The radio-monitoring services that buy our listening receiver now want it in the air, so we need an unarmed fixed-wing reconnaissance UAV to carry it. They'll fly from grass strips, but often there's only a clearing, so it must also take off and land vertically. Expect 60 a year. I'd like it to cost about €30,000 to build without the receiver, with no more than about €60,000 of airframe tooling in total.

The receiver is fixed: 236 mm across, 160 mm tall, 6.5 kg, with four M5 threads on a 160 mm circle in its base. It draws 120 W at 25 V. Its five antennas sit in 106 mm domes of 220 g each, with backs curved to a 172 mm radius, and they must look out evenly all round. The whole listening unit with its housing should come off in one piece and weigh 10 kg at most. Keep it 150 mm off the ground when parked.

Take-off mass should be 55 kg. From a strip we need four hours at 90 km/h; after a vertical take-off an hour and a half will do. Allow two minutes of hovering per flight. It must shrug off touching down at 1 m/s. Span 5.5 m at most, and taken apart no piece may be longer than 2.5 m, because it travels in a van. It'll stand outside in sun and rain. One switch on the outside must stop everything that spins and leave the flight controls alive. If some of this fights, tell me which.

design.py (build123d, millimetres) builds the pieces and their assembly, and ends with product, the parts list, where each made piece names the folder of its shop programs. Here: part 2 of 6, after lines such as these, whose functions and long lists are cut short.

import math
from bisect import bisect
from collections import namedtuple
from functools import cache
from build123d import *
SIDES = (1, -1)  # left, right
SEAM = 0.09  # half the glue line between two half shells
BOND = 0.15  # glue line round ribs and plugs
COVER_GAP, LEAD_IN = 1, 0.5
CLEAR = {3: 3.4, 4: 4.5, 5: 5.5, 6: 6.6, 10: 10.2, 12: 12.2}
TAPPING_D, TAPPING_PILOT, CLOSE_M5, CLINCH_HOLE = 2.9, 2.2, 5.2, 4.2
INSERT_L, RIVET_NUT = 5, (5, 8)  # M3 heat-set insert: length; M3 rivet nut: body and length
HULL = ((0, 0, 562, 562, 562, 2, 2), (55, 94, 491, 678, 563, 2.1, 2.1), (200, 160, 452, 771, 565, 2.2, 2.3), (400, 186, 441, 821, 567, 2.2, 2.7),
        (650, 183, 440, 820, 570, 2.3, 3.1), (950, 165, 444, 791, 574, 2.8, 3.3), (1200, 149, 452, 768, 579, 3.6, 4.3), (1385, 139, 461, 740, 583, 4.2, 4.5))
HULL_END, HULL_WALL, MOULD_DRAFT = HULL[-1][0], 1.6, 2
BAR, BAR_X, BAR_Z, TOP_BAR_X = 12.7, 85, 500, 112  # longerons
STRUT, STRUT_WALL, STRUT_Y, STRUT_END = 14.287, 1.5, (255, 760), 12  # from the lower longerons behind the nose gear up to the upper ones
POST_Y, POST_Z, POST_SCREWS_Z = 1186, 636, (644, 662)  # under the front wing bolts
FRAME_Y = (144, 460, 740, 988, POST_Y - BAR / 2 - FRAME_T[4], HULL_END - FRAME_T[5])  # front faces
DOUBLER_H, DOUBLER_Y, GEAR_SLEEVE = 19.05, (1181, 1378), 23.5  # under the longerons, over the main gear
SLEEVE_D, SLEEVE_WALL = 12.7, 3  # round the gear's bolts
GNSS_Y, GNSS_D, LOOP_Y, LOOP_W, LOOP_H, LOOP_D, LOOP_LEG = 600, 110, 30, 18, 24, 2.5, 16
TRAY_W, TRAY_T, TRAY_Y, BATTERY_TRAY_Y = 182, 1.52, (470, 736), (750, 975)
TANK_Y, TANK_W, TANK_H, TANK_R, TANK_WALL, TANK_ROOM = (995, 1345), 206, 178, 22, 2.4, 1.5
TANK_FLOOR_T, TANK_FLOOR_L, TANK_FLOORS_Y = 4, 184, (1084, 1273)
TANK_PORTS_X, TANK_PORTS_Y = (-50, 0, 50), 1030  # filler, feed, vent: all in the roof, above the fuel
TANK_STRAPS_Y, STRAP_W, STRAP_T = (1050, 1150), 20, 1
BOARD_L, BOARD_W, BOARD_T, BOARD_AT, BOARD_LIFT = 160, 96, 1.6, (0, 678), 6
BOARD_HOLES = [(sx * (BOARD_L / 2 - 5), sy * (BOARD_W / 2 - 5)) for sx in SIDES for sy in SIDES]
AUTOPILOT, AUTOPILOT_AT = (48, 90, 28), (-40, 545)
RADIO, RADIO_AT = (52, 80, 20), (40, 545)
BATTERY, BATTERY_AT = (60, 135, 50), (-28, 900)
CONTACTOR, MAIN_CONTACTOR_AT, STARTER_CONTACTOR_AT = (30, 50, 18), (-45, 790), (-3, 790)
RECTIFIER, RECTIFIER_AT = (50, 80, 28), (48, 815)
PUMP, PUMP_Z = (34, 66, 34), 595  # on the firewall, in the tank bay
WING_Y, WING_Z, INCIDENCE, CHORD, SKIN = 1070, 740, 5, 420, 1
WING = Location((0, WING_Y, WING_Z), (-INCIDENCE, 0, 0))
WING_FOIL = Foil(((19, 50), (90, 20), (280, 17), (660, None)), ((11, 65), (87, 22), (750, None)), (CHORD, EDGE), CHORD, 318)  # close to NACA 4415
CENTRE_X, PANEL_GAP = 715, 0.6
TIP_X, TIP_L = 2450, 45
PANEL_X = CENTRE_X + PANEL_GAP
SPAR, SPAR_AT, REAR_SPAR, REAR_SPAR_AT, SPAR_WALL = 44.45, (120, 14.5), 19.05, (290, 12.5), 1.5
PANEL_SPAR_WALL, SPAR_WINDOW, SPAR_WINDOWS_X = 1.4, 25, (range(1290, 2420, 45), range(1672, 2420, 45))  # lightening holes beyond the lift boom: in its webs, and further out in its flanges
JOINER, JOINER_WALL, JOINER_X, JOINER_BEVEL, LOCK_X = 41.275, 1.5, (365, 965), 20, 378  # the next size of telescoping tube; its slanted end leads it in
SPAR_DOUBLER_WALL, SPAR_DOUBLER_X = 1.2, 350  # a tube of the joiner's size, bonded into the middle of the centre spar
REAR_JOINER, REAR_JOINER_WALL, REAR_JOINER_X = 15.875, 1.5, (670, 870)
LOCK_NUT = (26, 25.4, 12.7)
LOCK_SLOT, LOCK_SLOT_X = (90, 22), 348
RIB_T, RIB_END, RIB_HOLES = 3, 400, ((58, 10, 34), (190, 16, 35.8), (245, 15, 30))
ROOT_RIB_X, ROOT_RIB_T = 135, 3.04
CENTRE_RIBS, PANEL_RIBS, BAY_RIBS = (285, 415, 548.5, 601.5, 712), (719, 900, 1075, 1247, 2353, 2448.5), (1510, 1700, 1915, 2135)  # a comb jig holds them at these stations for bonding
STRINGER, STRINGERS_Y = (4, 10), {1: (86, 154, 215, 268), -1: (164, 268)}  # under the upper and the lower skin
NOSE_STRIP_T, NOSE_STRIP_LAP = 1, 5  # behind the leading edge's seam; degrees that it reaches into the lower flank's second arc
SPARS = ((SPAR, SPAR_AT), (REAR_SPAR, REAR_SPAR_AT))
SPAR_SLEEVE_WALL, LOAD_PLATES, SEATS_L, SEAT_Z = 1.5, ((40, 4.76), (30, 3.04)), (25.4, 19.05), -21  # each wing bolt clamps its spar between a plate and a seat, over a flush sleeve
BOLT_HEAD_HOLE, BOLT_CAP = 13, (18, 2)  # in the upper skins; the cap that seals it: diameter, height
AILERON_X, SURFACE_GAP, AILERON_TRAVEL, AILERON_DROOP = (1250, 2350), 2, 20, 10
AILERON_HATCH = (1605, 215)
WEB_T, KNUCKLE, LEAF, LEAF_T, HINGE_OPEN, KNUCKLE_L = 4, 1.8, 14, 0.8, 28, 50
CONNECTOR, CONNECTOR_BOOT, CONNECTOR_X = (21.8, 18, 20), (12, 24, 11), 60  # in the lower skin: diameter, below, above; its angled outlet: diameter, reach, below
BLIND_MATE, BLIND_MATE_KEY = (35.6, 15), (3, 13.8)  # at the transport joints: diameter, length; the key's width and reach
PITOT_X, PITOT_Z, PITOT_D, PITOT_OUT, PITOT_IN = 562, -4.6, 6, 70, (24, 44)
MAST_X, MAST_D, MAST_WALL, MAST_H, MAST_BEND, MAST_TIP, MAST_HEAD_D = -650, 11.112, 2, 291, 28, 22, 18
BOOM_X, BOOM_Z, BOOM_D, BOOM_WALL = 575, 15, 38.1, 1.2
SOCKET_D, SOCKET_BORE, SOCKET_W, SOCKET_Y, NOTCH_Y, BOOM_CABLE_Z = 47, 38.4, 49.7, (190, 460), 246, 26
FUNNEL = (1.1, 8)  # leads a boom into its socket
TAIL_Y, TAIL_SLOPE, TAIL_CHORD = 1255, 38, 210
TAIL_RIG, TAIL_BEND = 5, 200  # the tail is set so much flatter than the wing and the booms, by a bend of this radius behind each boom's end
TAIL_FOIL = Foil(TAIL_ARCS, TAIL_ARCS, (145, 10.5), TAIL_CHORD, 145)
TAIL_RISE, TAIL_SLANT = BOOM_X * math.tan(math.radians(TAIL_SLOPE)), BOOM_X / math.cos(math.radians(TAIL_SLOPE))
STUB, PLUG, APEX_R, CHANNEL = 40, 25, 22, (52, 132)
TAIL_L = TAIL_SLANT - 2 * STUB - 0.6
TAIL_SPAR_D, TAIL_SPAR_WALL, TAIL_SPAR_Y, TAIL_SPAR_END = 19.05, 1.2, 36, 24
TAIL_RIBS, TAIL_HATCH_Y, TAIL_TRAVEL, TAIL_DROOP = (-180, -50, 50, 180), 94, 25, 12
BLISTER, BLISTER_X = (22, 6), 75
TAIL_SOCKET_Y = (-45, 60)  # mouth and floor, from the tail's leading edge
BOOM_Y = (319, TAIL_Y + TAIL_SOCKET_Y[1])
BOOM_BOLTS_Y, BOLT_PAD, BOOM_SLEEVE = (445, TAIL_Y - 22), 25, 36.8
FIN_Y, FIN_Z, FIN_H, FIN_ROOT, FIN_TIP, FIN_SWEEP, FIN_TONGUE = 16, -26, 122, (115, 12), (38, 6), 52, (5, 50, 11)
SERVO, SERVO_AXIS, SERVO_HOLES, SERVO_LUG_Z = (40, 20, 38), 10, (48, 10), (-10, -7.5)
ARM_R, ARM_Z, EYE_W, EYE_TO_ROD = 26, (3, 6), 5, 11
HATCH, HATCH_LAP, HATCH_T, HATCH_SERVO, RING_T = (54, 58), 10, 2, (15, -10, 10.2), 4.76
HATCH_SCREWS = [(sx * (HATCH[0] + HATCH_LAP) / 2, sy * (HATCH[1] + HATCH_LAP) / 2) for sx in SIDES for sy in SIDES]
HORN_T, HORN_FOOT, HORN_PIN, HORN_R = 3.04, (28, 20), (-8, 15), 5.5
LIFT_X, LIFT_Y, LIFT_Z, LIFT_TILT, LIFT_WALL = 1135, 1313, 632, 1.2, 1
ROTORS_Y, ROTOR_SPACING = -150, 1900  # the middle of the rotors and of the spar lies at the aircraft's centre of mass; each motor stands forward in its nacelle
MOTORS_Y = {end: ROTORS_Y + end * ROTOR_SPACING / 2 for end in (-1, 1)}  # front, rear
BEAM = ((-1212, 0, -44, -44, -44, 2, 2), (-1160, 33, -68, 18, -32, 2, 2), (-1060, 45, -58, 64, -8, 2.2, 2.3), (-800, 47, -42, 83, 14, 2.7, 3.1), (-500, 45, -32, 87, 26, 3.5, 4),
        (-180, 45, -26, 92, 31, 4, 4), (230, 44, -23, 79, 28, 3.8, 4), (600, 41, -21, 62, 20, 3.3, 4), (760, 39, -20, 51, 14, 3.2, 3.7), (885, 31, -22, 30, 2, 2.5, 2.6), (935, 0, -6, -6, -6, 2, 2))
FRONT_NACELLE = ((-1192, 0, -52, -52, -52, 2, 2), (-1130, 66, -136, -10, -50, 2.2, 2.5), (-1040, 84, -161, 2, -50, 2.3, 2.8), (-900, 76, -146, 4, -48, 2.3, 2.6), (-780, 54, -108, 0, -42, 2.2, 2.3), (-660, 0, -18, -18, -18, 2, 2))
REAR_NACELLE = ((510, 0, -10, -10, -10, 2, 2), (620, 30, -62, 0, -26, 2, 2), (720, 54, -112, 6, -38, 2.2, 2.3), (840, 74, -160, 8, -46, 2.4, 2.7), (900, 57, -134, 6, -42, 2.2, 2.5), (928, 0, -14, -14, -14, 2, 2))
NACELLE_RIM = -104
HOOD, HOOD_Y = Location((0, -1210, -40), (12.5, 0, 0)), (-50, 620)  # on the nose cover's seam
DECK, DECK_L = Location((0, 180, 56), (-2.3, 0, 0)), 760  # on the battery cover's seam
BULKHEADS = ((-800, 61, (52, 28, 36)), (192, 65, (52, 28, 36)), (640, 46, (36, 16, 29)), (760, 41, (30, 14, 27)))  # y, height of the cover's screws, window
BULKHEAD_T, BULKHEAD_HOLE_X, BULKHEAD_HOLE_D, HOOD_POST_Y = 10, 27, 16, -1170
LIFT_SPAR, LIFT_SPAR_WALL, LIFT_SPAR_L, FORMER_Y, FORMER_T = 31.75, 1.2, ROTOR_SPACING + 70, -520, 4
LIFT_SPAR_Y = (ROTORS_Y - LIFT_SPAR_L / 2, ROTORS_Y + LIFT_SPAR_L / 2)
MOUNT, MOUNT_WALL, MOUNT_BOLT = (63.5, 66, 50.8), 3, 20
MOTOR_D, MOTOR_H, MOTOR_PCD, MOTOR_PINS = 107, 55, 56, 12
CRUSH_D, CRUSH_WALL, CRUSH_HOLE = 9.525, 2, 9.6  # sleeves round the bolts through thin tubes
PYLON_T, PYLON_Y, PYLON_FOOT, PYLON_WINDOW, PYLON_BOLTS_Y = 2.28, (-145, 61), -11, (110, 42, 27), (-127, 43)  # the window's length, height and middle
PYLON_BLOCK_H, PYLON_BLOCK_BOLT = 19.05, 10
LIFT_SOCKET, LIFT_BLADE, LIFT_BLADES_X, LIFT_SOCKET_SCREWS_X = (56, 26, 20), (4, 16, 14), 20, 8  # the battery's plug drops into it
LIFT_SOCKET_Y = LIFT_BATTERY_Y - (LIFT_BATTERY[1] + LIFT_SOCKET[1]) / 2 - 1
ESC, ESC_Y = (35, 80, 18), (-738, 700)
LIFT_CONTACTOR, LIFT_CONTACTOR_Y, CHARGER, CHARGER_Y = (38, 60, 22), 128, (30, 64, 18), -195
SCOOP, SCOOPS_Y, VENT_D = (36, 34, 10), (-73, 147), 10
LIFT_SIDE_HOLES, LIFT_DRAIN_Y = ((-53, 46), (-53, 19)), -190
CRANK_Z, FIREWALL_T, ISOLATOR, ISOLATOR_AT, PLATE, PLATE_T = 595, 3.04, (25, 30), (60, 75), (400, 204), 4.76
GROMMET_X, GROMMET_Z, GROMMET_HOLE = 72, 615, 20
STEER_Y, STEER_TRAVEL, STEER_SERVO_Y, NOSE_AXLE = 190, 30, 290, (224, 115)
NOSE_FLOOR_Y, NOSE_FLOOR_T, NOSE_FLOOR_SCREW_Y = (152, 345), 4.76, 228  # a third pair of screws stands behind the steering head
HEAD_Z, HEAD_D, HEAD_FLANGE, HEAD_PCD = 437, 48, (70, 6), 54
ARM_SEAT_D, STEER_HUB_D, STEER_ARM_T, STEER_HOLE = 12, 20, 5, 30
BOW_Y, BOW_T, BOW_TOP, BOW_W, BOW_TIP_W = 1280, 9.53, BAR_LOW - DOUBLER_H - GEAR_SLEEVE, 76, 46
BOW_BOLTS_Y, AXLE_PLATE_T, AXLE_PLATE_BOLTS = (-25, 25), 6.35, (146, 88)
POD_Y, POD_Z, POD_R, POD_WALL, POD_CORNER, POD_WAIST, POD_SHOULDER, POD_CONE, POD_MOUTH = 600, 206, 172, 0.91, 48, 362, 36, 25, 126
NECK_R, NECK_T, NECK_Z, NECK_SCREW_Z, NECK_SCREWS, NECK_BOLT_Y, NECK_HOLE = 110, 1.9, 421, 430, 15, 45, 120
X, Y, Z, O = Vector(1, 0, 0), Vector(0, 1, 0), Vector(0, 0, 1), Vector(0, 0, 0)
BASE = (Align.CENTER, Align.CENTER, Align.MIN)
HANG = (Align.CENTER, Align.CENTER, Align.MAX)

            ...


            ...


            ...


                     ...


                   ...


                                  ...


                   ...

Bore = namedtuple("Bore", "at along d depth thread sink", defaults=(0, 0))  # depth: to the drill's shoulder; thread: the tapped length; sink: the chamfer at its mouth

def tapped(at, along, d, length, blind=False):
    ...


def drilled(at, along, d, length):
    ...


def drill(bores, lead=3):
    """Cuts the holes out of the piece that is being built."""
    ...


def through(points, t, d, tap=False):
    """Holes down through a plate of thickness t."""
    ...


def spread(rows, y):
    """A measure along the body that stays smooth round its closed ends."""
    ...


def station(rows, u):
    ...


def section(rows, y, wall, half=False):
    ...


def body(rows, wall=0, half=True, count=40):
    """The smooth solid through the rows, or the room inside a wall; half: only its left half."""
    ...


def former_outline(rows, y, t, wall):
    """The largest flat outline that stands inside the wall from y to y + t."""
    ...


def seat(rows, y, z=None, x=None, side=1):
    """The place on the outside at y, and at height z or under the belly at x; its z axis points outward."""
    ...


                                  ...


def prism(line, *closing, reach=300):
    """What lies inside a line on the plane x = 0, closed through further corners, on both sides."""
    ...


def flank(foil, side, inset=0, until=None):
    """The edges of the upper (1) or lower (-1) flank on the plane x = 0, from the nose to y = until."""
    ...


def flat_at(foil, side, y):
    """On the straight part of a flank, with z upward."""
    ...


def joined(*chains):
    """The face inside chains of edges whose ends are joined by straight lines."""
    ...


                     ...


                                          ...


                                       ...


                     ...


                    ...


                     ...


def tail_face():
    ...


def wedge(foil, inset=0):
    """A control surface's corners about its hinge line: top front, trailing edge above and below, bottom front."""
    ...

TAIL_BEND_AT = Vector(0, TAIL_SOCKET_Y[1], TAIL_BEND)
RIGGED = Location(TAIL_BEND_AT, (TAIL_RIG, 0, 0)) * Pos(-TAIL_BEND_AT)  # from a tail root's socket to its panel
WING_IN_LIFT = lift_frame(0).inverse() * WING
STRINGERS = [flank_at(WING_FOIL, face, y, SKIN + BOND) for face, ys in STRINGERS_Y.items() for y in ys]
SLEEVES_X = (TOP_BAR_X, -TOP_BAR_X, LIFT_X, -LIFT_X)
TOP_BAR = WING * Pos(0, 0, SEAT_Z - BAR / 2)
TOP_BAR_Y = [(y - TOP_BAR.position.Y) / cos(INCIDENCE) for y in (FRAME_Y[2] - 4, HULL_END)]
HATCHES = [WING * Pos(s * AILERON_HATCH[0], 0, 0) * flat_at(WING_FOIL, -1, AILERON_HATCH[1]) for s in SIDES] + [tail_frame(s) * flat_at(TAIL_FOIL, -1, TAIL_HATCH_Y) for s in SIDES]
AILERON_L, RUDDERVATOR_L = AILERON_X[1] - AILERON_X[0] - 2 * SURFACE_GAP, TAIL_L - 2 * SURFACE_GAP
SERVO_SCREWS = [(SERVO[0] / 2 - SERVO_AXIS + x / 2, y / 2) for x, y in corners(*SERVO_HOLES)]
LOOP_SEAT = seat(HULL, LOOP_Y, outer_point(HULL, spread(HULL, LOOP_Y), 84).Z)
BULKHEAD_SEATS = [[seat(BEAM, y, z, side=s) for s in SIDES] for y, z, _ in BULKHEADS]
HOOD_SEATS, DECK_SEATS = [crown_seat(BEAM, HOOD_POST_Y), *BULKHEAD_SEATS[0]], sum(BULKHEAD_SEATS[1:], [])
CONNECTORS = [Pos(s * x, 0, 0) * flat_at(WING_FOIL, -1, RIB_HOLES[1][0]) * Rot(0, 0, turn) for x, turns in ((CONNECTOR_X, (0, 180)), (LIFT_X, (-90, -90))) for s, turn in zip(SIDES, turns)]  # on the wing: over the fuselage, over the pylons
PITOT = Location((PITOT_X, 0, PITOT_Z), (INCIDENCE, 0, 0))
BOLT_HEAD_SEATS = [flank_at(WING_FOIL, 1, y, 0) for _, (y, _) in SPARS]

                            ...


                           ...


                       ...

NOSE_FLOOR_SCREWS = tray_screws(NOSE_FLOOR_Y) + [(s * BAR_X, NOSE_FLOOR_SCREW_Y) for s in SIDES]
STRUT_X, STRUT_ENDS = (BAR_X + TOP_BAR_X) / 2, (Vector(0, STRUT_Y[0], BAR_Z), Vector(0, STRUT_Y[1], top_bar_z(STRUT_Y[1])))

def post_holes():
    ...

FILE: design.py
def make_wing_post():
    """Takes the front wing bolt's pull into the tank frame."""
    with BuildPart() as post:
        with Locations((0, POST_Y, POST_Z)):
            Box(BAR, BAR, 100, align=BASE)
        split(bisect_by=Plane(TOP_BAR).offset(-BAR / 2), keep=Keep.BOTTOM)
        drill(post_holes())
    return post.part


def doubler_holes(): return [drilled((0, BOW_Y + y, DOUBLER_H / 2), -Z, CLEAR[6], DOUBLER_H) for y in BOW_BOLTS_Y]


def make_gear_doubler():
    with BuildPart() as bar:
        with Locations((0, sum(DOUBLER_Y) / 2, 0)):
            Box(BAR, DOUBLER_Y[1] - DOUBLER_Y[0], DOUBLER_H)
        drill(doubler_holes())
    return bar.part


BAR_Y = (FRAME_Y[0], HULL_END)


def longeron_holes():
    trays = {y for _, y in NOSE_FLOOR_SCREWS + tray_screws(TRAY_Y) + tray_screws(BATTERY_TRAY_Y)}
    return [*(tapped((0, y, BAR / 2), -Z, 4, BAR) for y in sorted(trays)), *(tapped((0, POD_Y + s * NECK_BOLT_Y, BAR / 2), -Z, 5, BAR) for s in SIDES),
            *(tapped((0, BOW_Y + y, BAR / 2), -Z, 6, BAR) for y in BOW_BOLTS_Y), tapped((0, HULL_END, 0), -Y, 6, 15, True), drilled((BAR / 2, STRUT_Y[0], 0), -X, CLOSE_M5, BAR)]


def make_lower_longeron():
    with BuildPart() as bar:
        with BuildSketch(Plane.XZ.offset(-BAR_Y[0])):
            Rectangle(BAR, BAR)
        extrude(amount=BAR_Y[0] - BAR_Y[1])
        drill(longeron_holes())
    return bar.part


def top_bar_holes():
    return [drilled((0, SPAR_AT[0], BAR / 2), -Z, CLEAR[6], BAR), tapped((0, REAR_SPAR_AT[0], BAR / 2), -Z, 6, BAR), tapped((0, TOP_BAR_Y[1], 0), (0, -cos(INCIDENCE), -sin(INCIDENCE)), 6, 15, True),
            drilled(spot(TOP_BAR.inverse(), STRUT_ENDS[1]) + X * BAR / 2, -X, CLOSE_M5, BAR)]


def make_upper_longeron():
    lean = BAR / 2 * tan(INCIDENCE)
    with BuildPart() as bar:
        with BuildSketch(Plane.YZ):
            Polygon((TOP_BAR_Y[0], -BAR / 2), (TOP_BAR_Y[1] + lean, -BAR / 2), (TOP_BAR_Y[1] - lean, BAR / 2), (TOP_BAR_Y[0], BAR / 2), align=None)
        extrude(amount=BAR / 2, both=True)
        drill(top_bar_holes())
    return bar.part


def make_tank_floor():
    with BuildPart() as floor:
        with BuildSketch():
            Rectangle(TRAY_W, TANK_FLOOR_L)
            with GridLocations(0, TANK_FLOOR_L / 2 - 8, 1, 2):
                RectangleRounded(110, 56, 20, mode=Mode.SUBTRACT)
        extrude(amount=TANK_FLOOR_T)
    return floor.part


def tank_body(inset=0):
    with BuildPart() as solid:
        with Locations((0, sum(TANK_Y) / 2, TANK_H / 2)):
            Box(TANK_W - 2 * inset, TANK_Y[1] - TANK_Y[0] - 2 * inset, TANK_H - 2 * inset)
        fillet(solid.edges(), TANK_R - inset)
    return solid.part


def tank_holes(): return [drilled((x, TANK_PORTS_Y, TANK_H), -Z, 12, TANK_WALL + 1) for x in TANK_PORTS_X]


def make_tank():
    with BuildPart() as tank:
        add(tank_body())
        add(tank_body(TANK_WALL), mode=Mode.SUBTRACT)
        drill(tank_holes())
    return tank.part


def nose_floor_holes():
    return through([(y, STEER_SERVO_Y + x) for x, y in SERVO_SCREWS], NOSE_FLOOR_T, 3, True)


def make_nose_floor():
    with BuildPart() as floor:
        with BuildSketch():
            with Locations((0, sum(NOSE_FLOOR_Y) / 2)):
                RectangleRounded(TRAY_W, NOSE_FLOOR_Y[1] - NOSE_FLOOR_Y[0], 6)
            with Locations(*NOSE_FLOOR_SCREWS):
                Circle(CLEAR[4] / 2, mode=Mode.SUBTRACT)
            with Locations((0, STEER_Y)):
                Circle(STEER_HOLE / 2, mode=Mode.SUBTRACT)
                with Locations(*circle_of(4, HEAD_PCD / 2, 45)):
                    Circle(CLEAR[5] / 2, mode=Mode.SUBTRACT)
            with Locations((0, STEER_SERVO_Y + SERVO[0] / 2 - SERVO_AXIS)):
                Rectangle(SERVO[1] + 0.6, SERVO[0] + 0.6, mode=Mode.SUBTRACT)
            with Locations(*[(s * 50, STEER_SERVO_Y - 4) for s in SIDES]):
                RectangleRounded(40, 84, 12, mode=Mode.SUBTRACT)
        extrude(amount=NOSE_FLOOR_T)
        drill(nose_floor_holes())
    return floor.part


BOARD_SCREWS = [(BOARD_AT[0] + x, BOARD_AT[1] + y) for x, y in BOARD_HOLES]
TRAY_UNIT_SCREWS, BATTERY_TRAY_UNIT_SCREWS = lugs(AUTOPILOT, AUTOPILOT_AT) + lugs(RADIO, RADIO_AT), lugs(RECTIFIER, RECTIFIER_AT) + lugs(CONTACTOR, MAIN_CONTACTOR_AT) + lugs(CONTACTOR, STARTER_CONTACTOR_AT)


def tray_holes(): return through(TRAY_UNIT_SCREWS + BOARD_SCREWS, TRAY_T, CLINCH_HOLE)
def battery_tray_holes(): return through(BATTERY_TRAY_UNIT_SCREWS, TRAY_T, CLINCH_HOLE)


def tray_blank(ends):
    with BuildSketch() as blank:
        with Locations((0, sum(ends) / 2)):
            RectangleRounded(TRAY_W, ends[1] - ends[0], 6)
        with Locations(*tray_screws(ends)):
            Circle(CLEAR[4] / 2, mode=Mode.SUBTRACT)
    return blank.sketch


def make_avionics_tray():
    with BuildPart() as tray:
        with BuildSketch():
            add(tray_blank(TRAY_Y))
            with Locations((0, POD_Y + 12)):  # the pod's cable
                SlotOverall(56, 22, mode=Mode.SUBTRACT)
            with Locations(BOARD_AT):
                RectangleRounded(BOARD_L - 36, BOARD_W - 26, 12, mode=Mode.SUBTRACT)
        extrude(amount=TRAY_T)
        drill(tray_holes())
    return tray.part


def make_battery_tray():
    with BuildPart() as tray:
        with BuildSketch():
            add(tray_blank(BATTERY_TRAY_Y))
            with Locations(*[(BATTERY_AT[0] + s * (BATTERY[0] / 2 + 2), BATTERY_AT[1]) for s in SIDES]):
                RectangleRounded(4, STRAP_W + 4, 1, mode=Mode.SUBTRACT)
            with Locations((RECTIFIER_AT[0] - 4, BATTERY_AT[1] + 18)):
                RectangleRounded(52, 80, 12, mode=Mode.SUBTRACT)
        extrude(amount=TRAY_T)
        drill(battery_tray_holes())
    return tray.part


def make_power_board():
    with BuildPart() as board:
        with BuildSketch():
            Rectangle(BOARD_L, BOARD_W)
            with Locations(*BOARD_HOLES):
                Circle(1.6, mode=Mode.SUBTRACT)
        extrude(amount=BOARD_T)
    return board.part


def make_loop_block():
    # Bonded inside the nose
    with BuildPart() as block:
        add(body(HULL, HULL_WALL + 0.1))
        with Locations(LOOP_SEAT):
            Box(LOOP_W + 12, 10, LOOP_LEG + 2, align=HANG, mode=Mode.INTERSECT)
        drill([skin_hole(LOOP_SEAT * Pos(s * LOOP_W / 2, 0, 0), LOOP_D + 0.2, LOOP_LEG + 3) for s in SIDES])
    return block.part


def make_tow_loop():
    with BuildPart() as loop:
        with BuildLine(Plane.XZ) as path:
            Line((-LOOP_W / 2, -LOOP_LEG), (-LOOP_W / 2, LOOP_H - LOOP_W / 2))
            ThreePointArc((-LOOP_W / 2, LOOP_H - LOOP_W / 2), (0, LOOP_H), (LOOP_W / 2, LOOP_H - LOOP_W / 2))
            Line((LOOP_W / 2, LOOP_H - LOOP_W / 2), (LOOP_W / 2, -LOOP_LEG))
        with BuildSketch(Plane((-LOOP_W / 2, 0, -LOOP_LEG))):
            Circle(LOOP_D / 2)
        sweep(path=path.line)
    return loop.part


# ---------------------------------------------------------------- wing

def pitot_hole(): return Bore(spot(PITOT, 0, -1, 0), way(PITOT, Y), PITOT_D + 0.2, 14)


def bolt_head_holes(xs): return [skin_hole(Pos(x, 0, 0) * p, BOLT_HEAD_HOLE, 3) for x in xs for p in BOLT_HEAD_SEATS]
def connector_holes(places): return [skin_hole(p * Rot(180, 0, 0), CONNECTOR[0] + 0.2, 3) for p in places]


def centre_skin_holes(face):
    return [*bolt_head_holes(SLEEVES_X[:2]), Bore(Vector(MAST_X, REAR_SPAR_AT[0], 35), -Z, MAST_D + 0.4, 9)] if face > 0 else [*connector_holes(CONNECTORS[:2]), pitot_hole()]


def panel_skin_holes(face, side): return bolt_head_holes([side * LIFT_X]) if face > 0 else connector_holes([CONNECTORS[2 + (side < 0)]])


def seat_openings(xs):
    with BuildSketch() as openings:
        for (size, (y, _)), length in zip(SPARS, SEATS_L):
            with Locations(*[(x, y) for x in xs]):
                RectangleRounded(length + 1, size + 1, 1)
    return openings.sketch


def centre_skin_cuts(face):
    with BuildSketch() as cuts:
        with Locations(*[(s * BOOM_X, NOTCH_Y + 100) for s in SIDES]):
            RectangleRounded(SOCKET_W - 2, 200, 4)
        if face < 0:
            with Locations(*[(s * LOCK_SLOT_X, SPAR_AT[0]) for s in SIDES]):
                SlotOverall(*LOCK_SLOT)
            add(seat_openings(SLEEVES_X[:2]))
    return cuts.sketch


def hatch_opening(foil, x, y):
    with BuildSketch() as opening:
        with Locations((x, y)):
            RectangleRounded(HATCH[0], HATCH[1] * way(flat_at(foil, -1, y), Y).Y, 3.3)
    return opening.sketch


def panel_skin_cuts(face, side):
    with BuildSketch() as cuts:
        with Locations((side * sum(AILERON_X) / 2, skin_end(WING_FOIL) + 65)):
            RectangleRounded(AILERON_X[1] - AILERON_X[0], 130, 3.3)
        if face < 0:
            add(hatch_opening(WING_FOIL, side * AILERON_HATCH[0], AILERON_HATCH[1]))
            add(seat_openings([side * LIFT_X]))
    return cuts.sketch


def hatch_holes(hatch): return [skin_hole(hatch * Pos(x, y, 0) * Rot(180, 0, 0), CLEAR[3], 3) for x, y in HATCH_SCREWS]
def panel_hatch_holes(face, side): return hatch_holes(WING.inverse() * HATCHES[side < 0]) if face < 0 else []


def make_centre_skin(face):
    # The wing skins' face grain lies at 45 degrees to the span, so that they take the torsion and leave the bending to the spars
    with BuildPart() as skin:
        extrude(skin_face(WING_FOIL, face), CENTRE_X, dir=X, both=True)
        extrude(centre_skin_cuts(face), 60, both=True, mode=Mode.SUBTRACT)
        drill(centre_skin_holes(face))
    return skin.part


def make_panel_skin(face, side):
    with BuildPart() as skin:
        extrude(skin_face(WING_FOIL, face).moved(Pos(side * PANEL_X, 0, 0)), TIP_X - PANEL_X, dir=X * side)
        extrude(panel_skin_cuts(face, side), 60, both=True, mode=Mode.SUBTRACT)
        drill(panel_skin_holes(face, side) + panel_hatch_holes(face, side))
    return skin.part

TIP = ((SKIN, 0, 0, 0, 0, 2, 2), (12, 11, -10.7, 17.4, 2, 2, 2), (50, 26, -17.8, 34.7, 8, 2, 2), (130, 39, -16.4, 46.5, 15, 2, 2), (230, TIP_L - SKIN, -10.8, 41.8, 15, 2, 2), (330, 33, -5.2, 22.2, 9, 2, 2), (395, 14, -1.6, 6.2, 2.3, 2, 2),
       (CHORD - SKIN, 0, 0, 0, 0, 2, 2))  # its inside


def make_wing_tip(side):
    with BuildPart() as tip:
        add(body(TIP, -SKIN, count=30))
        add(body(TIP, count=30), mode=Mode.SUBTRACT)
        if side < 0:
            mirror(about=Plane.YZ, mode=Mode.REPLACE)
    return tip.part


def make_tip_plug():
    """Bonded to the last rib, as a spigot for the wing tip."""
    outline = body(TIP, BOND, count=30).split(Plane.YZ.offset(RIB_T)).faces().filter_by(Plane.YZ).sort_by(SortBy.AREA)[-1]
    with BuildPart() as plug:
        with BuildSketch():
            add(laid_flat(outline.moved(Pos(-RIB_T, 0, 0))))
            with Locations((170, 15)):
                SlotOverall(220, 28, mode=Mode.SUBTRACT)
        extrude(amount=RIB_T, dir=Z)
    return plug.part


def nose_line(inset, more=0):
    """Round the leading edge, from the nose strip's lower end to its upper one, or so many mm further."""
    (top, angle), (second, _) = WING_FOIL.upper[0], WING_FOIL.lower[1]
    foil = WING_FOIL._replace(upper=((top, angle + math.degrees(more / top)),), lower=(WING_FOIL.lower[0], (second, NOSE_STRIP_LAP + math.degrees(more / second))))
    upper, lower = (flank(foil, s, inset)[:-1] for s in SIDES)
    return [*backward(lower), Edge.make_line(lower[0] @ 0, upper[0] @ 0), *upper]


def nose_band(outer, inner, more=0): return joined(nose_line(outer, more), backward(nose_line(inner, more)))


NOSE_STRIP_IN = SKIN + 0.1
CENTRE_NOSE_L, PANEL_NOSE_L = 2 * CENTRE_X - 2, TIP_X - PANEL_X - 1
CENTRE_STRINGER_L, PANEL_STRINGER_L = 2 * CENTRE_RIBS[2] + RIB_T, PANEL_RIBS[-1] - PANEL_RIBS[0] + RIB_T


def make_nose_strip(length, bores=()):
    with BuildPart() as strip:
        extrude(nose_band(NOSE_STRIP_IN, NOSE_STRIP_IN + NOSE_STRIP_T), length / 2, dir=X, both=True)
        drill(bores)
    return strip.part


def make_centre_nose_strip(): return make_nose_strip(CENTRE_NOSE_L, [pitot_hole()])
def make_panel_nose_strip(): return make_nose_strip(PANEL_NOSE_L)


def make_stringer(length):
    with BuildPart() as stringer:
        Box(length, *STRINGER, align=HANG)
    return stringer.part


def make_wing_rib(end=RIB_END, t=RIB_T, holes=RIB_HOLES):
    with BuildPart() as rib:
        with BuildSketch():
            add(laid_flat(foil_face(WING_FOIL, SKIN + BOND, end)))
            add(laid_flat(nose_band(0, NOSE_STRIP_IN + NOSE_STRIP_T + BOND, 0.5)), mode=Mode.SUBTRACT)
            for size, at in SPARS:
                with Locations(at):
                    Rectangle(size + 0.2, size + 0.2, mode=Mode.SUBTRACT)
            with Locations(*[Location((p.position.Y, p.position.Z), p.orientation.X) for p in STRINGERS]):
                Rectangle(STRINGER[0] + 0.2, 2 * STRINGER[1] + 0.2, mode=Mode.SUBTRACT)
            for y, z, d in holes:
                with Locations((y, z)):
                    Circle(d / 2, mode=Mode.SUBTRACT)
        extrude(amount=t, dir=Z)
    return rib.part


def make_bay_rib(): return make_wing_rib(web_front(WING_FOIL))
def make_root_rib(): return make_wing_rib(web_front(WING_FOIL), ROOT_RIB_T, [*((y, z, GROMMET_HOLE) for y, z, _ in RIB_HOLES[:2]), RIB_HOLES[2]])


def web_edges(foil): return [flank(foil, s, SKIN + 0.03, foil.hinge - KNUCKLE)[-1].position_at(1).Z for s in SIDES]


def make_hinge_web(foil, length):
    top, bottom = web_edges(foil)
    with BuildPart() as web:
        with BuildSketch():
            with Locations((0, (top + bottom) / 2)):
                Rectangle(length, top - bottom)
        extrude(amount=WEB_T)
    return web.part


def make_aileron_web(): return make_hinge_web(WING_FOIL, AILERON_X[1] - AILERON_X[0])
def make_tail_web(): return make_hinge_web(TAIL_FOIL, TAIL_L)


def box_tube(size, wall, x0, x1, bores=(), bevel=0):
    """bevel: its first end is sawn on the slant, with the floor longest."""
    with BuildPart() as tube:
        with BuildSketch(Plane.YZ.offset(x0 - size * tan(bevel))):
            Rectangle(size, size)
            Rectangle(size - 2 * wall, size - 2 * wall, mode=Mode.SUBTRACT)
        extrude(amount=x1 - x0 + size * tan(bevel))
        if bevel:
            split(bisect_by=Plane((x0, 0, 0), z_dir=(cos(bevel), 0, -sin(bevel))))
        drill(bores, 1)
    return tube.part


def spar_holes(size, xs): return [drilled((x, 0, size / 2), -Z, CRUSH_HOLE, size) for x in xs]


def centre_spar_holes(): return spar_holes(SPAR, SLEEVES_X[:2]) + [drilled((s * LOCK_X, 0, -SPAR / 2), Z, CLEAR[6], SPAR_WALL) for s in SIDES]


def centre_rear_spar_holes(): return spar_holes(REAR_SPAR, SLEEVES_X[:2]) + [drilled((MAST_X, 0, REAR_SPAR / 2), -Z, MAST_D + 0.09, REAR_SPAR)]


def panel_spar_holes():
    windows = [drilled(Vector(x, 0, 0) + out * SPAR / 2, -out, SPAR_WINDOW, SPAR) for out, xs in zip((Y, Z), SPAR_WINDOWS_X) for x in xs if all(abs(x - rib) > SPAR_WINDOW / 2 + RIB_T for rib in PANEL_RIBS + BAY_RIBS)]
    return spar_holes(SPAR, [LIFT_X]) + windows


def joiner_holes(): return [drilled((LOCK_X, 0, -JOINER / 2), Z, CLEAR[6], JOINER_WALL)]


PANEL_SPAR_X = (PANEL_X, TIP_X - 1)
def make_centre_spar(): return box_tube(SPAR, SPAR_WALL, -CENTRE_X, CENTRE_X, centre_spar_holes())
def make_centre_rear_spar(): return box_tube(REAR_SPAR, SPAR_WALL, -CENTRE_X, CENTRE_X, centre_rear_spar_holes())
def make_panel_spar(): return box_tube(SPAR, PANEL_SPAR_WALL, *PANEL_SPAR_X, panel_spar_holes())
def make_panel_rear_spar(): return box_tube(REAR_SPAR, SPAR_WALL, PANEL_X, AILERON_X[0] - 1, spar_holes(REAR_SPAR, [LIFT_X]))
def make_joiner(): return box_tube(JOINER, JOINER_WALL, *JOINER_X, joiner_holes(), JOINER_BEVEL)
def make_rear_joiner(): return box_tube(REAR_JOINER, REAR_JOINER_WALL, *REAR_JOINER_X, bevel=JOINER_BEVEL)
def make_spar_doubler(): return box_tube(JOINER, SPAR_DOUBLER_WALL, -SPAR_DOUBLER_X, SPAR_DOUBLER_X, spar_holes(JOINER, SLEEVES_X[:2]))
def lock_nut_holes(): return through([(0, 0)], LOCK_NUT[2], 6, True)


def make_lock_nut():
    with BuildPart() as nut:
        Box(*LOCK_NUT, align=BASE)
        drill(lock_nut_holes())
    return nut.part


def round_tube(d, wall, length, bores=()):
    with BuildPart() as tube:
        with BuildSketch():
            Circle(d / 2)
            Circle(d / 2 - wall, mode=Mode.SUBTRACT)
        extrude(amount=length)
        drill(bores)
    return tube.part


def make_sleeve(length): return round_tube(SLEEVE_D, SLEEVE_WALL, length)
def make_crush_sleeve(length): return round_tube(CRUSH_D, CRUSH_WALL, length)
def make_spar_sleeve(size): return round_tube(CRUSH_D, SPAR_SLEEVE_WALL, size)


def make_load_plate(k):
    """Spreads a wing bolt's pull from its head onto both webs of the front (0) or rear (1) spar."""
    (length, t), (size, _) = LOAD_PLATES[k], SPARS[k]
    with BuildPart() as plate:
        with BuildSketch():
            RectangleRounded(length, size, 3)
            Circle(CLEAR[6] / 2, mode=Mode.SUBTRACT)
        extrude(amount=t)
    return plate.part


SEATS_H = [z - size / 2 - SEAT_Z for size, (_, z) in SPARS]
def seat_holes(k): return through([(0, 0)], SEATS_H[k], CLEAR[6])


def make_spar_seat(k):
    """Stands under the spar, through the lower skin, on the longeron or the pylon."""
    with BuildPart() as block:
        Box(SEATS_L[k], SPARS[k][0], SEATS_H[k], align=BASE)
        drill(seat_holes(k))
    return block.part


def make_control_surface(foil, length):
    with BuildPart() as surface:
        with BuildSketch(Plane.YZ):
            Polygon(*reversed(wedge(foil)), align=None)
            Polygon(*reversed(wedge(foil, SKIN)), align=None, mode=Mode.SUBTRACT)
        extrude(amount=length / 2, both=True)
    return surface.part


def make_aileron(): return make_control_surface(WING_FOIL, AILERON_L)
def make_ruddervator(): return make_control_surface(TAIL_FOIL, RUDDERVATOR_L)


def make_end_plug(foil):
    with BuildPart() as plug:
        with BuildSketch():
            Polygon(*reversed(wedge(foil, SKIN + BOND)), align=None)
        extrude(amount=RIB_T)
    return plug.part


def horn_holes(): return [tapped((HORN_PIN[0], 0, HORN_PIN[1]), -Y, 3, HORN_T)]


def horn_blade():
    """The upright flange's outline, from the end of the bend."""
    with BuildSketch() as blade:
        with BuildLine():
            Line((0, 2 * HORN_T), (HORN_FOOT[0], 2 * HORN_T))
            Line((HORN_FOOT[0], 2 * HORN_T), (HORN_FOOT[0], HORN_PIN[1]))
            Line((HORN_FOOT[0], HORN_PIN[1]), (HORN_PIN[0], HORN_PIN[1] + HORN_R))
            ThreePointArc((HORN_PIN[0], HORN_PIN[1] + HORN_R), (HORN_PIN[0] - HORN_R, HORN_PIN[1]), (HORN_PIN[0], HORN_PIN[1] - HORN_R))
            Polyline((HORN_PIN[0], HORN_PIN[1] - HORN_R), (0, 2 * HORN_T + 2), (0, 2 * HORN_T))
        make_face()
    return blade.sketch


def make_horn():
    with BuildPart() as horn:
        with BuildSketch(Plane.YZ):
            with Locations((-2 * HORN_T, 2 * HORN_T)):
                Circle(2 * HORN_T)
                Circle(HORN_T, mode=Mode.SUBTRACT)
                Rectangle(20, 20, align=(Align.MIN, Align.MAX), mode=Mode.INTERSECT)
            with Locations((-2 * HORN_T, 0)):
                Rectangle(HORN_FOOT[1] - 2 * HORN_T, HORN_T, align=(Align.MAX, Align.MIN))
        extrude(amount=HORN_FOOT[0])
        with BuildSketch(Plane.XZ):
            add(horn_blade())
        extrude(amount=HORN_T, dir=-Y)
        drill(horn_holes())
    return horn.part


def make_servo_hatch():
    x, y, z = HATCH_SERVO
    with BuildPart() as hatch:
        with BuildSketch():
            RectangleRounded(HATCH[0] + 2 * HATCH_LAP, HATCH[1] + 2 * HATCH_LAP, HATCH_LAP / 2)
            with Locations(*HATCH_SCREWS):
                Circle(CLEAR[3] / 2, mode=Mode.SUBTRACT)
            with Locations((x + sum(ARM_Z) / 2, y)):
                SlotOverall(36, 5, rotation=90, mode=Mode.SUBTRACT)
        extrude(amount=-HATCH_T)
        chamfer(hatch.faces().sort_by(Axis.Z)[0].outer_wire().edges(), 1)
        with Locations(*[(x + SERVO_LUG_Z[0], y + s, 0) for s, _ in SERVO_SCREWS[::2]]):  # posts under the servo's lugs
            Box(12, 7.4, z + SERVO[1] / 2 - 1, align=(Align.MAX, Align.CENTER, Align.MIN))
        drill([drilled((x + SERVO_LUG_Z[0], y + s, z + h), -X, TAPPING_PILOT, 12) for s, h in SERVO_SCREWS], 0)
    return hatch.part


def hatch_ring_holes(): return through(HATCH_SCREWS, RING_T, 3, True)


def make_hatch_ring():
    with BuildPart() as ring:
        with BuildSketch():
            RectangleRounded(HATCH[0] + 2 * HATCH_LAP + 2, HATCH[1] + 2 * HATCH_LAP + 2, 6)
            RectangleRounded(*HATCH, 3.3, mode=Mode.SUBTRACT)
        extrude(amount=RING_T)
        drill(hatch_ring_holes())
    return ring.part


def make_pitot_holder():
    # Bonded to the rib beside it
    reach = PITOT_X - CENTRE_RIBS[2] - RIB_T / 2 - BOND
    with BuildPart() as holder:
        with BuildSketch(Plane.XZ.offset(-PITOT_IN[0])):
            Circle(PITOT_D)
            Polygon((0, -PITOT_D), (0, PITOT_D), (-reach, 2 * PITOT_D), (-reach, -PITOT_D), align=None)
            Circle(PITOT_D / 2 + 0.1, mode=Mode.SUBTRACT)
        extrude(amount=PITOT_IN[1] - PITOT_IN[0], dir=Y)
    return holder.part


MAST_FOOT = REAR_SPAR_AT[1] - REAR_SPAR / 2 - 1


def make_mast():
    with BuildPart() as mast:
        with BuildLine(Plane.YZ) as path:
            FilletPolyline((0, 0), (0, MAST_H + MAST_BEND), (MAST_BEND + MAST_TIP, MAST_H + MAST_BEND), radius=MAST_BEND)
        with BuildSketch():
            Circle(MAST_D / 2)
            Circle(MAST_D / 2 - MAST_WALL, mode=Mode.SUBTRACT)
        sweep(path=path.line)
    return mast.part


# ---------------------------------------------------------------- tail

def cross_bolt_pads(y, z=0):
    with Locations(Location((0, y, z), (0, 90, 0))):
        Cylinder(7, 2 * BOLT_PAD)
        Cylinder(CLEAR[5] / 2 - 0.1, 2 * BOLT_PAD, mode=Mode.SUBTRACT)


def funnel(y, z, side):
    """At a socket's mouth, which faces aft (1) or forward (-1)."""
    with Locations(Location((0, y, z), (side * 90, 0, 0))):
        Cone(SOCKET_BORE / 2 + FUNNEL[0], SOCKET_BORE / 2, FUNNEL[1], align=BASE, mode=Mode.SUBTRACT)


def make_boom_socket():
    r, floor = SOCKET_D / 2, BOOM_Y[0] - BLIND_MATE[1]
    with BuildPart() as socket:
        extrude(foil_face(WING_FOIL), SOCKET_W, dir=X, both=True)
        with BuildSketch(Plane.XY.offset(-30)):  # what fills the notch in the skins
            with Locations((0, NOTCH_Y + 100.3)):
                RectangleRounded(SOCKET_W - 2.6, 200, 3.8)
        extrude(amount=90, mode=Mode.INTERSECT)
        add(Solid.extrude(foil_face(WING_FOIL, SKIN + BOND, RIB_END).moved(Pos(-SOCKET_W / 2, 0, 0)), X * SOCKET_W).split(Plane.XZ.offset(-SOCKET_Y[0]), Keep.BOTTOM))
        with BuildSketch(Plane.XY.offset(BOOM_Z)):
            with BuildLine():
                RadiusArc((r - 6, NOTCH_Y + 4), (r - 0.2, floor + 20), -450)
                Polyline((r - 0.2, floor + 20), (r - 0.2, SOCKET_Y[1] - 4), (r - 2, SOCKET_Y[1]), (0, SOCKET_Y[1]), (0, NOTCH_Y + 4), (r - 6, NOTCH_Y + 4))
            make_face()
        revolve(axis=Axis((0, 0, BOOM_Z), Y))
        cross_bolt_pads(BOOM_BOLTS_Y[0], BOOM_Z)
        with Locations(Location((0, floor, BOOM_Z), (-90, 0, 0))):
            Cylinder(BLIND_MATE[0] / 2 + 0.1, 200, align=BASE, mode=Mode.SUBTRACT)
            with Locations((0, 0, BLIND_MATE[1])):
                Cylinder(SOCKET_BORE / 2, 200, align=BASE, mode=Mode.SUBTRACT)
        funnel(SOCKET_Y[1], BOOM_Z, 1)
        with BuildSketch(Plane.YZ):
            with Locations(REAR_SPAR_AT):
                Rectangle(REAR_SPAR + 0.3, REAR_SPAR + 0.3)
            with Locations((232, 13)):
                RectangleRounded(70, 36, 8)
        extrude(amount=SOCKET_W, both=True, mode=Mode.SUBTRACT)
        drill([Bore(Vector(0, floor + 1, BOOM_CABLE_Z), -Y, 6, 46)], 0)  # the servo's cable, over the rear spar
    return socket.part


def boom_holes(): return [drilled((BOOM_D / 2, 0, y - BOOM_Y[0]), -X, CRUSH_HOLE, BOOM_D) for y in BOOM_BOLTS_Y]


def make_tail_boom():
    return round_tube(BOOM_D, BOOM_WALL, BOOM_Y[1] - BOOM_Y[0], boom_holes())


def channel_face():
    with BuildSketch(Plane.YZ) as channel:
        with Locations((sum(CHANNEL) / 2, 0)):
            SlotOverall(CHANNEL[1] - CHANNEL[0], 15)
    return channel.sketch.face()


def tail_stub(start, channel_start):
    """A fitting's share of a tail panel, along +x from the panel's end, with the plug that goes into the skins."""
    with BuildPart() as stub:
        extrude(tail_face().moved(Pos(start, 0, 0)), STUB - start, dir=X)
        extrude(foil_face(TAIL_FOIL, SKIN + BOND, web_front(TAIL_FOIL) - BOND).moved(Pos(STUB, 0, 0)), PLUG, dir=X)
    with BuildPart() as hollow:
        extrude(channel_face().moved(Pos(channel_start, 0, 0)), 100, dir=X)
        with Locations(Location((TAIL_SPAR_END - 0.3, TAIL_SPAR_Y, 0), (0, 90, 0))):
            Cylinder(TAIL_SPAR_D / 2 + 0.1, 100, align=BASE)
    return stub.part, hollow.part


def make_tail_apex():
    start, axis = APEX_R * tan(TAIL_SLOPE), Axis((0, 0, -APEX_R / cos(TAIL_SLOPE)), Y)
    stub, hollow = (s.moved(Rot(0, TAIL_SLOPE, 0)) for s in tail_stub(start, start))
    with BuildPart() as apex:
        add(stub)
        add(hollow, mode=Mode.SUBTRACT)
        mirror(about=Plane.YZ)
        for face, mode in ((tail_face(), Mode.ADD), (channel_face(), Mode.SUBTRACT)):
            revolve(face.moved(Rot(0, -TAIL_SLOPE, 0) * Pos(-start, 0, 0)), axis, 2 * TAIL_SLOPE, mode=mode)
    return apex.part


def make_tail_root(side):
    r, (mouth, floor) = SOCKET_D / 2, TAIL_SOCKET_Y
    stub, hollow = (s.moved(RIGGED * Rot(0, 180 + TAIL_SLOPE, 0)) for s in tail_stub(0, 6))
    with BuildPart() as root:
        with BuildSketch():
            Polygon((0, floor), (0, mouth), (r - 2, mouth), (r, mouth + 4), (r, floor), align=None)
        revolve(axis=Axis.Y)
        revolve(root.faces().sort_by(Axis.Y)[-1], Axis(TAIL_BEND_AT, X), TAIL_RIG)
        with BuildSketch(RIGGED):
            with BuildLine():
                Polyline((4, TAIL_CHORD + 4), (0, TAIL_CHORD + 4), (0, floor), (r, floor))
                TangentArc((r, floor), (4, TAIL_CHORD + 4), tangent=(0, 1))
            make_face()
        revolve(axis=Axis.Y.located(RIGGED))
        add(stub)
        with BuildSketch(Plane.XY.offset(FIN_Z)):
            add(fin_section(*FIN_ROOT).moved(Pos(0, FIN_Y, 0)))
        extrude(amount=-FIN_Z, dir=Z)
        cross_bolt_pads(BOOM_BOLTS_Y[1] - TAIL_Y)
        add(hollow, mode=Mode.SUBTRACT)
        with Locations(Location((0, floor, 0), (90, 0, 0))):
            Cylinder(SOCKET_BORE / 2, 200, align=BASE, mode=Mode.SUBTRACT)
            Cylinder(12, 60, align=HANG, mode=Mode.SUBTRACT)
        funnel(mouth, 0, -1)
        with Locations((0, floor + 4, FIN_Z)):
            Box(FIN_TONGUE[0] + 0.3, FIN_TONGUE[1] + 0.3, FIN_TONGUE[2] + 0.3, align=(Align.CENTER, Align.MIN, Align.MIN), mode=Mode.SUBTRACT)
        if side < 0:
            mirror(about=Plane.YZ, mode=Mode.REPLACE)
    return root.part


def fin_section(chord, t):
    with BuildSketch() as outline:
        with BuildLine():
            EllipticalCenterArc((0, 0.4 * chord), t / 2, 0.4 * chord, start_angle=180, arc_size=180)
            TangentArc((t / 2, 0.4 * chord), (0.8, chord), tangent=(0, 1))
            Line((0.8, chord), (-0.8, chord))
            TangentArc((-t / 2, 0.4 * chord), (-0.8, chord), tangent=(0, 1))
        make_face()
    return outline.sketch.face()


def make_fin():
    with BuildPart() as fin:
        loft([fin_section(*FIN_ROOT), fin_section(*FIN_TIP).moved(Pos(0, FIN_SWEEP, -FIN_H))])
        with Locations((0, TAIL_SOCKET_Y[1] + 4.15 - FIN_Y, 0)):
            Box(*FIN_TONGUE, align=(Align.CENTER, Align.MIN, Align.MIN))
    return fin.part


def tail_skin_holes(face): return hatch_holes(flat_at(TAIL_FOIL, -1, TAIL_HATCH_Y)) if face < 0 else []


def make_tail_skin(face):
    with BuildPart() as skin:
        extrude(skin_face(TAIL_FOIL, face, skin_end(TAIL_FOIL)), TAIL_L / 2, dir=X, both=True)
        if face < 0:
            extrude(hatch_opening(TAIL_FOIL, 0, TAIL_HATCH_Y), 30, both=True, mode=Mode.SUBTRACT)
        drill(tail_skin_holes(face))
    return skin.part


def make_blister():
    r, high = BLISTER[0] / 2, BLISTER[1]
    with BuildPart() as blister:
        with BuildSketch(Plane.XZ):
            with BuildLine():
                Polyline((0, high), (0, 0), (r, 0))
                TangentArc((0, high), (r, 0), tangent=(1, 0))
            make_face()
        revolve(axis=Axis.Z)
    return blister.part


def make_tail_rib():
    with BuildPart() as rib:
        with BuildSketch():
            add(laid_flat(foil_face(TAIL_FOIL, SKIN + BOND, web_front(TAIL_FOIL))))
            with Locations((TAIL_SPAR_Y, 0)):
                Circle(TAIL_SPAR_D / 2 + 0.1, mode=Mode.SUBTRACT)
            with Locations((sum(CHANNEL) / 2 - 2, 0)):
                SlotOverall(56, 13, mode=Mode.SUBTRACT)
        extrude(amount=RIB_T, dir=Z)
    return rib.part


TAIL_SPAR_L = TAIL_SLANT - 2 * TAIL_SPAR_END
def make_tail_spar(): return round_tube(TAIL_SPAR_D, TAIL_SPAR_WALL, TAIL_SPAR_L)


# ---------------------------------------------------------------- lift booms

@cache
def lift_body(wall=0):
    return body(BEAM, wall, False, 44) + body(FRONT_NACELLE, wall, False, 20) + body(REAR_NACELLE, wall, False, 20)


def hood_line(): return Wire([Edge.make_line(*(spot(HOOD, 0, y, -COVER_GAP) for y in HOOD_Y))])


def saddle_line(radius=3.3):
    """Under the wing, down behind its trailing edge, and along the battery cover's seam."""
    edges = [e.moved(DECK.inverse() * WING_IN_LIFT) for e in flank(WING_FOIL, -1, -COVER_GAP, CHORD + 5.8)[1:]]
    top = edges[-1] @ 1
    with BuildLine() as seam:
        FilletPolyline(top, (0, top.Y, -COVER_GAP), (0, DECK_L, -COVER_GAP), radius=radius)
    return Wire([*edges, *seam.edges()]).moved(DECK)


def belly_z(y): return station(BEAM, spread(BEAM, y))[2]
def scoop_place(y): return Location((0, y, belly_z(y) - BOND), (math.degrees(math.atan((belly_z(y + 10) - belly_z(y - 10)) / 20)), 0, 0))


def lift_half_holes(side):
    under = [Bore(Vector(side * (VENT_D / 2 + 3), y, belly_z(y)), Z, d, 5) for y, d in (*((y, VENT_D) for y in SCOOPS_Y), (LIFT_DRAIN_Y, 4))]
    return under + [skin_hole(seat(BEAM, y, z, side=side), 5, 4) for y, z in LIFT_SIDE_HOLES]


@cache
def lift_shell():
    with BuildPart() as half:
        add(lift_body())
        with Locations((SEAM, ROTORS_Y, NACELLE_RIM)):
            Box(100, 2400, 200, align=(Align.MIN, Align.CENTER, Align.MIN), mode=Mode.INTERSECT)
        add(lift_body(LIFT_WALL), mode=Mode.SUBTRACT)
        add(prism(hood_line(), *(spot(HOOD, 0, y, 150) for y in HOOD_Y[::-1])), mode=Mode.SUBTRACT)
        add(prism(saddle_line(), spot(DECK, 0, DECK_L, 150), spot(WING_IN_LIFT, 0, 0, 60)), mode=Mode.SUBTRACT)
        drill(lift_half_holes(1))
    return half.part


def make_lift_half(side):
    with BuildPart() as half:
        add(lift_shell() if side > 0 else lift_shell().mirror(Plane.YZ))
    return half.part


def lift_cover_holes(frame, seats): return in_frame(frame, [skin_hole(p, CLEAR[3], 4) for p in seats])
def insert_holes(seats): return [skin_hole(p, 4, INSERT_L + 3.5) for p in seats]


def make_lift_cover(frame, ends, seats):
    with BuildPart() as cover:
        add(lift_body().moved(frame.inverse()))
        with Locations((0, sum(ends) / 2, 0)):
            Box(200, ends[1] - ends[0], 200, align=BASE, mode=Mode.INTERSECT)
        add(lift_body(LIFT_WALL).moved(frame.inverse()), mode=Mode.SUBTRACT)
        drill(lift_cover_holes(frame, seats))
    return cover.part


def make_hood(): return make_lift_cover(HOOD, HOOD_Y, HOOD_SEATS)
def make_battery_cover(): return make_lift_cover(DECK, (0, DECK_L), DECK_SEATS)


def make_bulkhead(k):
    y, _, (w, h, z) = BULKHEADS[k]
    with BuildPart() as bulkhead:
        loft([Face(section(BEAM, y + s * BULKHEAD_T / 2, LIFT_WALL + 0.1)) for s in (-1, 0, 1)])
        with BuildSketch(Plane.XZ.offset(-y)):
            Rectangle(LIFT_SPAR + 0.3, LIFT_SPAR + 0.3)
            with Locations((0, z)):  # cables and cooling air
                RectangleRounded(w, h, h / 3)
            with Locations(*[(s * BULKHEAD_HOLE_X, 0) for s in SIDES]):
                Circle(BULKHEAD_HOLE_D / 2)
        extrude(amount=BULKHEAD_T, both=True, mode=Mode.SUBTRACT)
        drill(insert_holes(BULKHEAD_SEATS[k]))
    return bulkhead.part


def make_hood_post():
    """Plugs into the spar's end, and takes the hood's front screw."""
    plug, reach = LIFT_SPAR - 2 * LIFT_SPAR_WALL - 0.3, LIFT_SPAR_Y[0] - HOOD_POST_Y + 15
    with BuildPart() as post:
        with Locations((0, LIFT_SPAR_Y[0], 0)):
            Box(plug, 16, plug)
            Box(BULKHEAD_T, reach, plug, align=(Align.CENTER, Align.MAX, Align.CENTER))
        add(body(BEAM, LIFT_WALL + 0.1, False, 44), mode=Mode.INTERSECT)
        with Locations((0, LIFT_SPAR_Y[0] + 2, 0)):  # the plug is hollow
            Box(plug - 6, 12, plug - 6, mode=Mode.SUBTRACT)
        drill(insert_holes(HOOD_SEATS[:1]))
    return post.part


def make_former():
    with BuildPart() as former:
        with BuildSketch():
            add(former_outline(BEAM, FORMER_Y, FORMER_T, LIFT_WALL + 0.1))
            Rectangle(LIFT_SPAR + 0.2, LIFT_SPAR + 0.2, mode=Mode.SUBTRACT)
            with Locations((0, 46)):  # cables and cooling air
                SlotOverall(56, 40, mode=Mode.SUBTRACT)
        extrude(amount=FORMER_T, dir=Z)
    return former.part


LIFT_SOCKET_SCREWS = [(s * LIFT_SOCKET_SCREWS_X, 0) for s in SIDES]
LIFT_UNIT_SCREWS = [*(p for y in ESC_Y for p in lugs(ESC, (0, y))), *lugs(LIFT_CONTACTOR, (0, LIFT_CONTACTOR_Y)), *lugs(CHARGER, (0, CHARGER_Y)), *((x, LIFT_SOCKET_Y) for x, _ in LIFT_SOCKET_SCREWS)]


def lift_spar_holes():
    """Along x, as it is sawn: x is the boom's y."""
    top = LIFT_SPAR / 2
    bolts = [*(drilled((MOTORS_Y[e] + s * MOUNT_BOLT, 0, top), -Z, CLEAR[5], LIFT_SPAR) for e in SIDES for s in SIDES), *(drilled((y, -top, 0), Y, CLOSE_M5, LIFT_SPAR) for y in PYLON_BOLTS_Y)]
    return [*bolts, *(drilled(b.at, b.along, CRUSH_HOLE, LIFT_SPAR_WALL) for b in bolts), *(Bore(Vector(y, -x, top), -Z, RIVET_NUT[0], LIFT_SPAR_WALL + 1, sink=LEAD_IN) for x, y in LIFT_UNIT_SCREWS)]


def make_lift_spar(): return box_tube(LIFT_SPAR, LIFT_SPAR_WALL, *LIFT_SPAR_Y, lift_spar_holes())


MOTOR_SCREWS = circle_of(4, MOTOR_PCD / 2, 45)

def mount_holes():
    return [*(drilled((x, y, -MOUNT[2]), Z, CLEAR[4], MOUNT_WALL) for x, y in MOTOR_SCREWS), *(drilled((x, y, 0), -Z, 8, MOUNT_WALL) for x, y in MOTOR_SCREWS),
            *(drilled((0, s * MOUNT_BOLT, 0), -Z, CLEAR[5], MOUNT_WALL) for s in SIDES), drilled((0, 0, -MOUNT[2]), Z, 20, MOUNT_WALL)]


def make_motor_mount():
    with BuildPart() as mount:
        with BuildSketch(Plane.XZ):
            with Locations((0, -MOUNT[2] / 2)):
                Rectangle(MOUNT[0], MOUNT[2])
                Rectangle(MOUNT[0] - 2 * MOUNT_WALL, MOUNT[2] - 2 * MOUNT_WALL, mode=Mode.SUBTRACT)
        extrude(amount=MOUNT[1] / 2, both=True)
        drill(mount_holes(), 1)
    return mount.part


PYLON_SEATS = [WING_IN_LIFT * Pos(0, y, SEAT_Z) for _, (y, _) in SPARS]
PYLON_BOLTS = [*((y, 0) for y in PYLON_BOLTS_Y), *(tuple(spot(p, 0, s * PYLON_BLOCK_BOLT, -PYLON_BLOCK_H / 2))[1:] for p in PYLON_SEATS for s in SIDES)]


def make_pylon():
    """One of the two side plates that hang the boom's spar from the blocks under the wing's seats."""
    (front, rear), (length, high, middle), top = PYLON_Y, PYLON_WINDOW, PYLON_SEATS[0] * Pos(0, 0, -0.5)
    top_at = lambda y: top.position.Z + (y - top.position.Y) * tan(top.orientation.X)
    with BuildPart() as plate:
        with BuildSketch() as outline:
            Polygon((front, PYLON_FOOT), (rear, PYLON_FOOT), (rear, top_at(rear)), (front, top_at(front)), align=None)
            fillet(outline.vertices(), 5)
            with Locations(((front + rear) / 2, middle)):
                RectangleRounded(length, high, 14, mode=Mode.SUBTRACT)
            with Locations(*PYLON_BOLTS):
                Circle(CLOSE_M5 / 2, mode=Mode.SUBTRACT)
        extrude(amount=PYLON_T)
    return plate.part


def pylon_block_holes():
    return [tapped(O, -Z, 6, PYLON_BLOCK_H), *(drilled((LIFT_SPAR / 2, s * PYLON_BLOCK_BOLT, -PYLON_BLOCK_H / 2), -X, CLOSE_M5, LIFT_SPAR) for s in SIDES)]


def make_pylon_block():
    with BuildPart() as block:
        Box(LIFT_SPAR, LIFT_SPAR, PYLON_BLOCK_H, align=HANG)
        drill(pylon_block_holes())
    return block.part


def make_scoop():
    w, length, h = SCOOP
    rise = w / 2 * tan(MOULD_DRAFT)
    with BuildPart() as scoop:
        with BuildSketch(Plane.XZ):
            Polygon((-w / 2, -h), (w / 2, -h), (w / 2, rise), (0, 0), (-w / 2, rise), align=None)
        extrude(amount=length / 2, both=True)
        fillet(scoop.edges().group_by(Axis.Z)[0].sort_by(Axis.Y)[1:], 4)
        with Locations((0, -3, -h + 2)):
            Box(w - 8, length, h - 4, align=BASE, mode=Mode.SUBTRACT)
        Box(w - 8, VENT_D + 4, 6, mode=Mode.SUBTRACT)
        Box(3, length, 1.2, mode=Mode.SUBTRACT)  # clears the seam's bead
    return scoop.part


# ---------------------------------------------------------------- engine module

ISOLATORS = corners(*ISOLATOR_AT)
PUMP_SCREWS = [(x, PUMP_Z) for _, x in lugs(PUMP)]
def firewall_holes(): return through(PUMP_SCREWS, FIREWALL_T, 3, True)
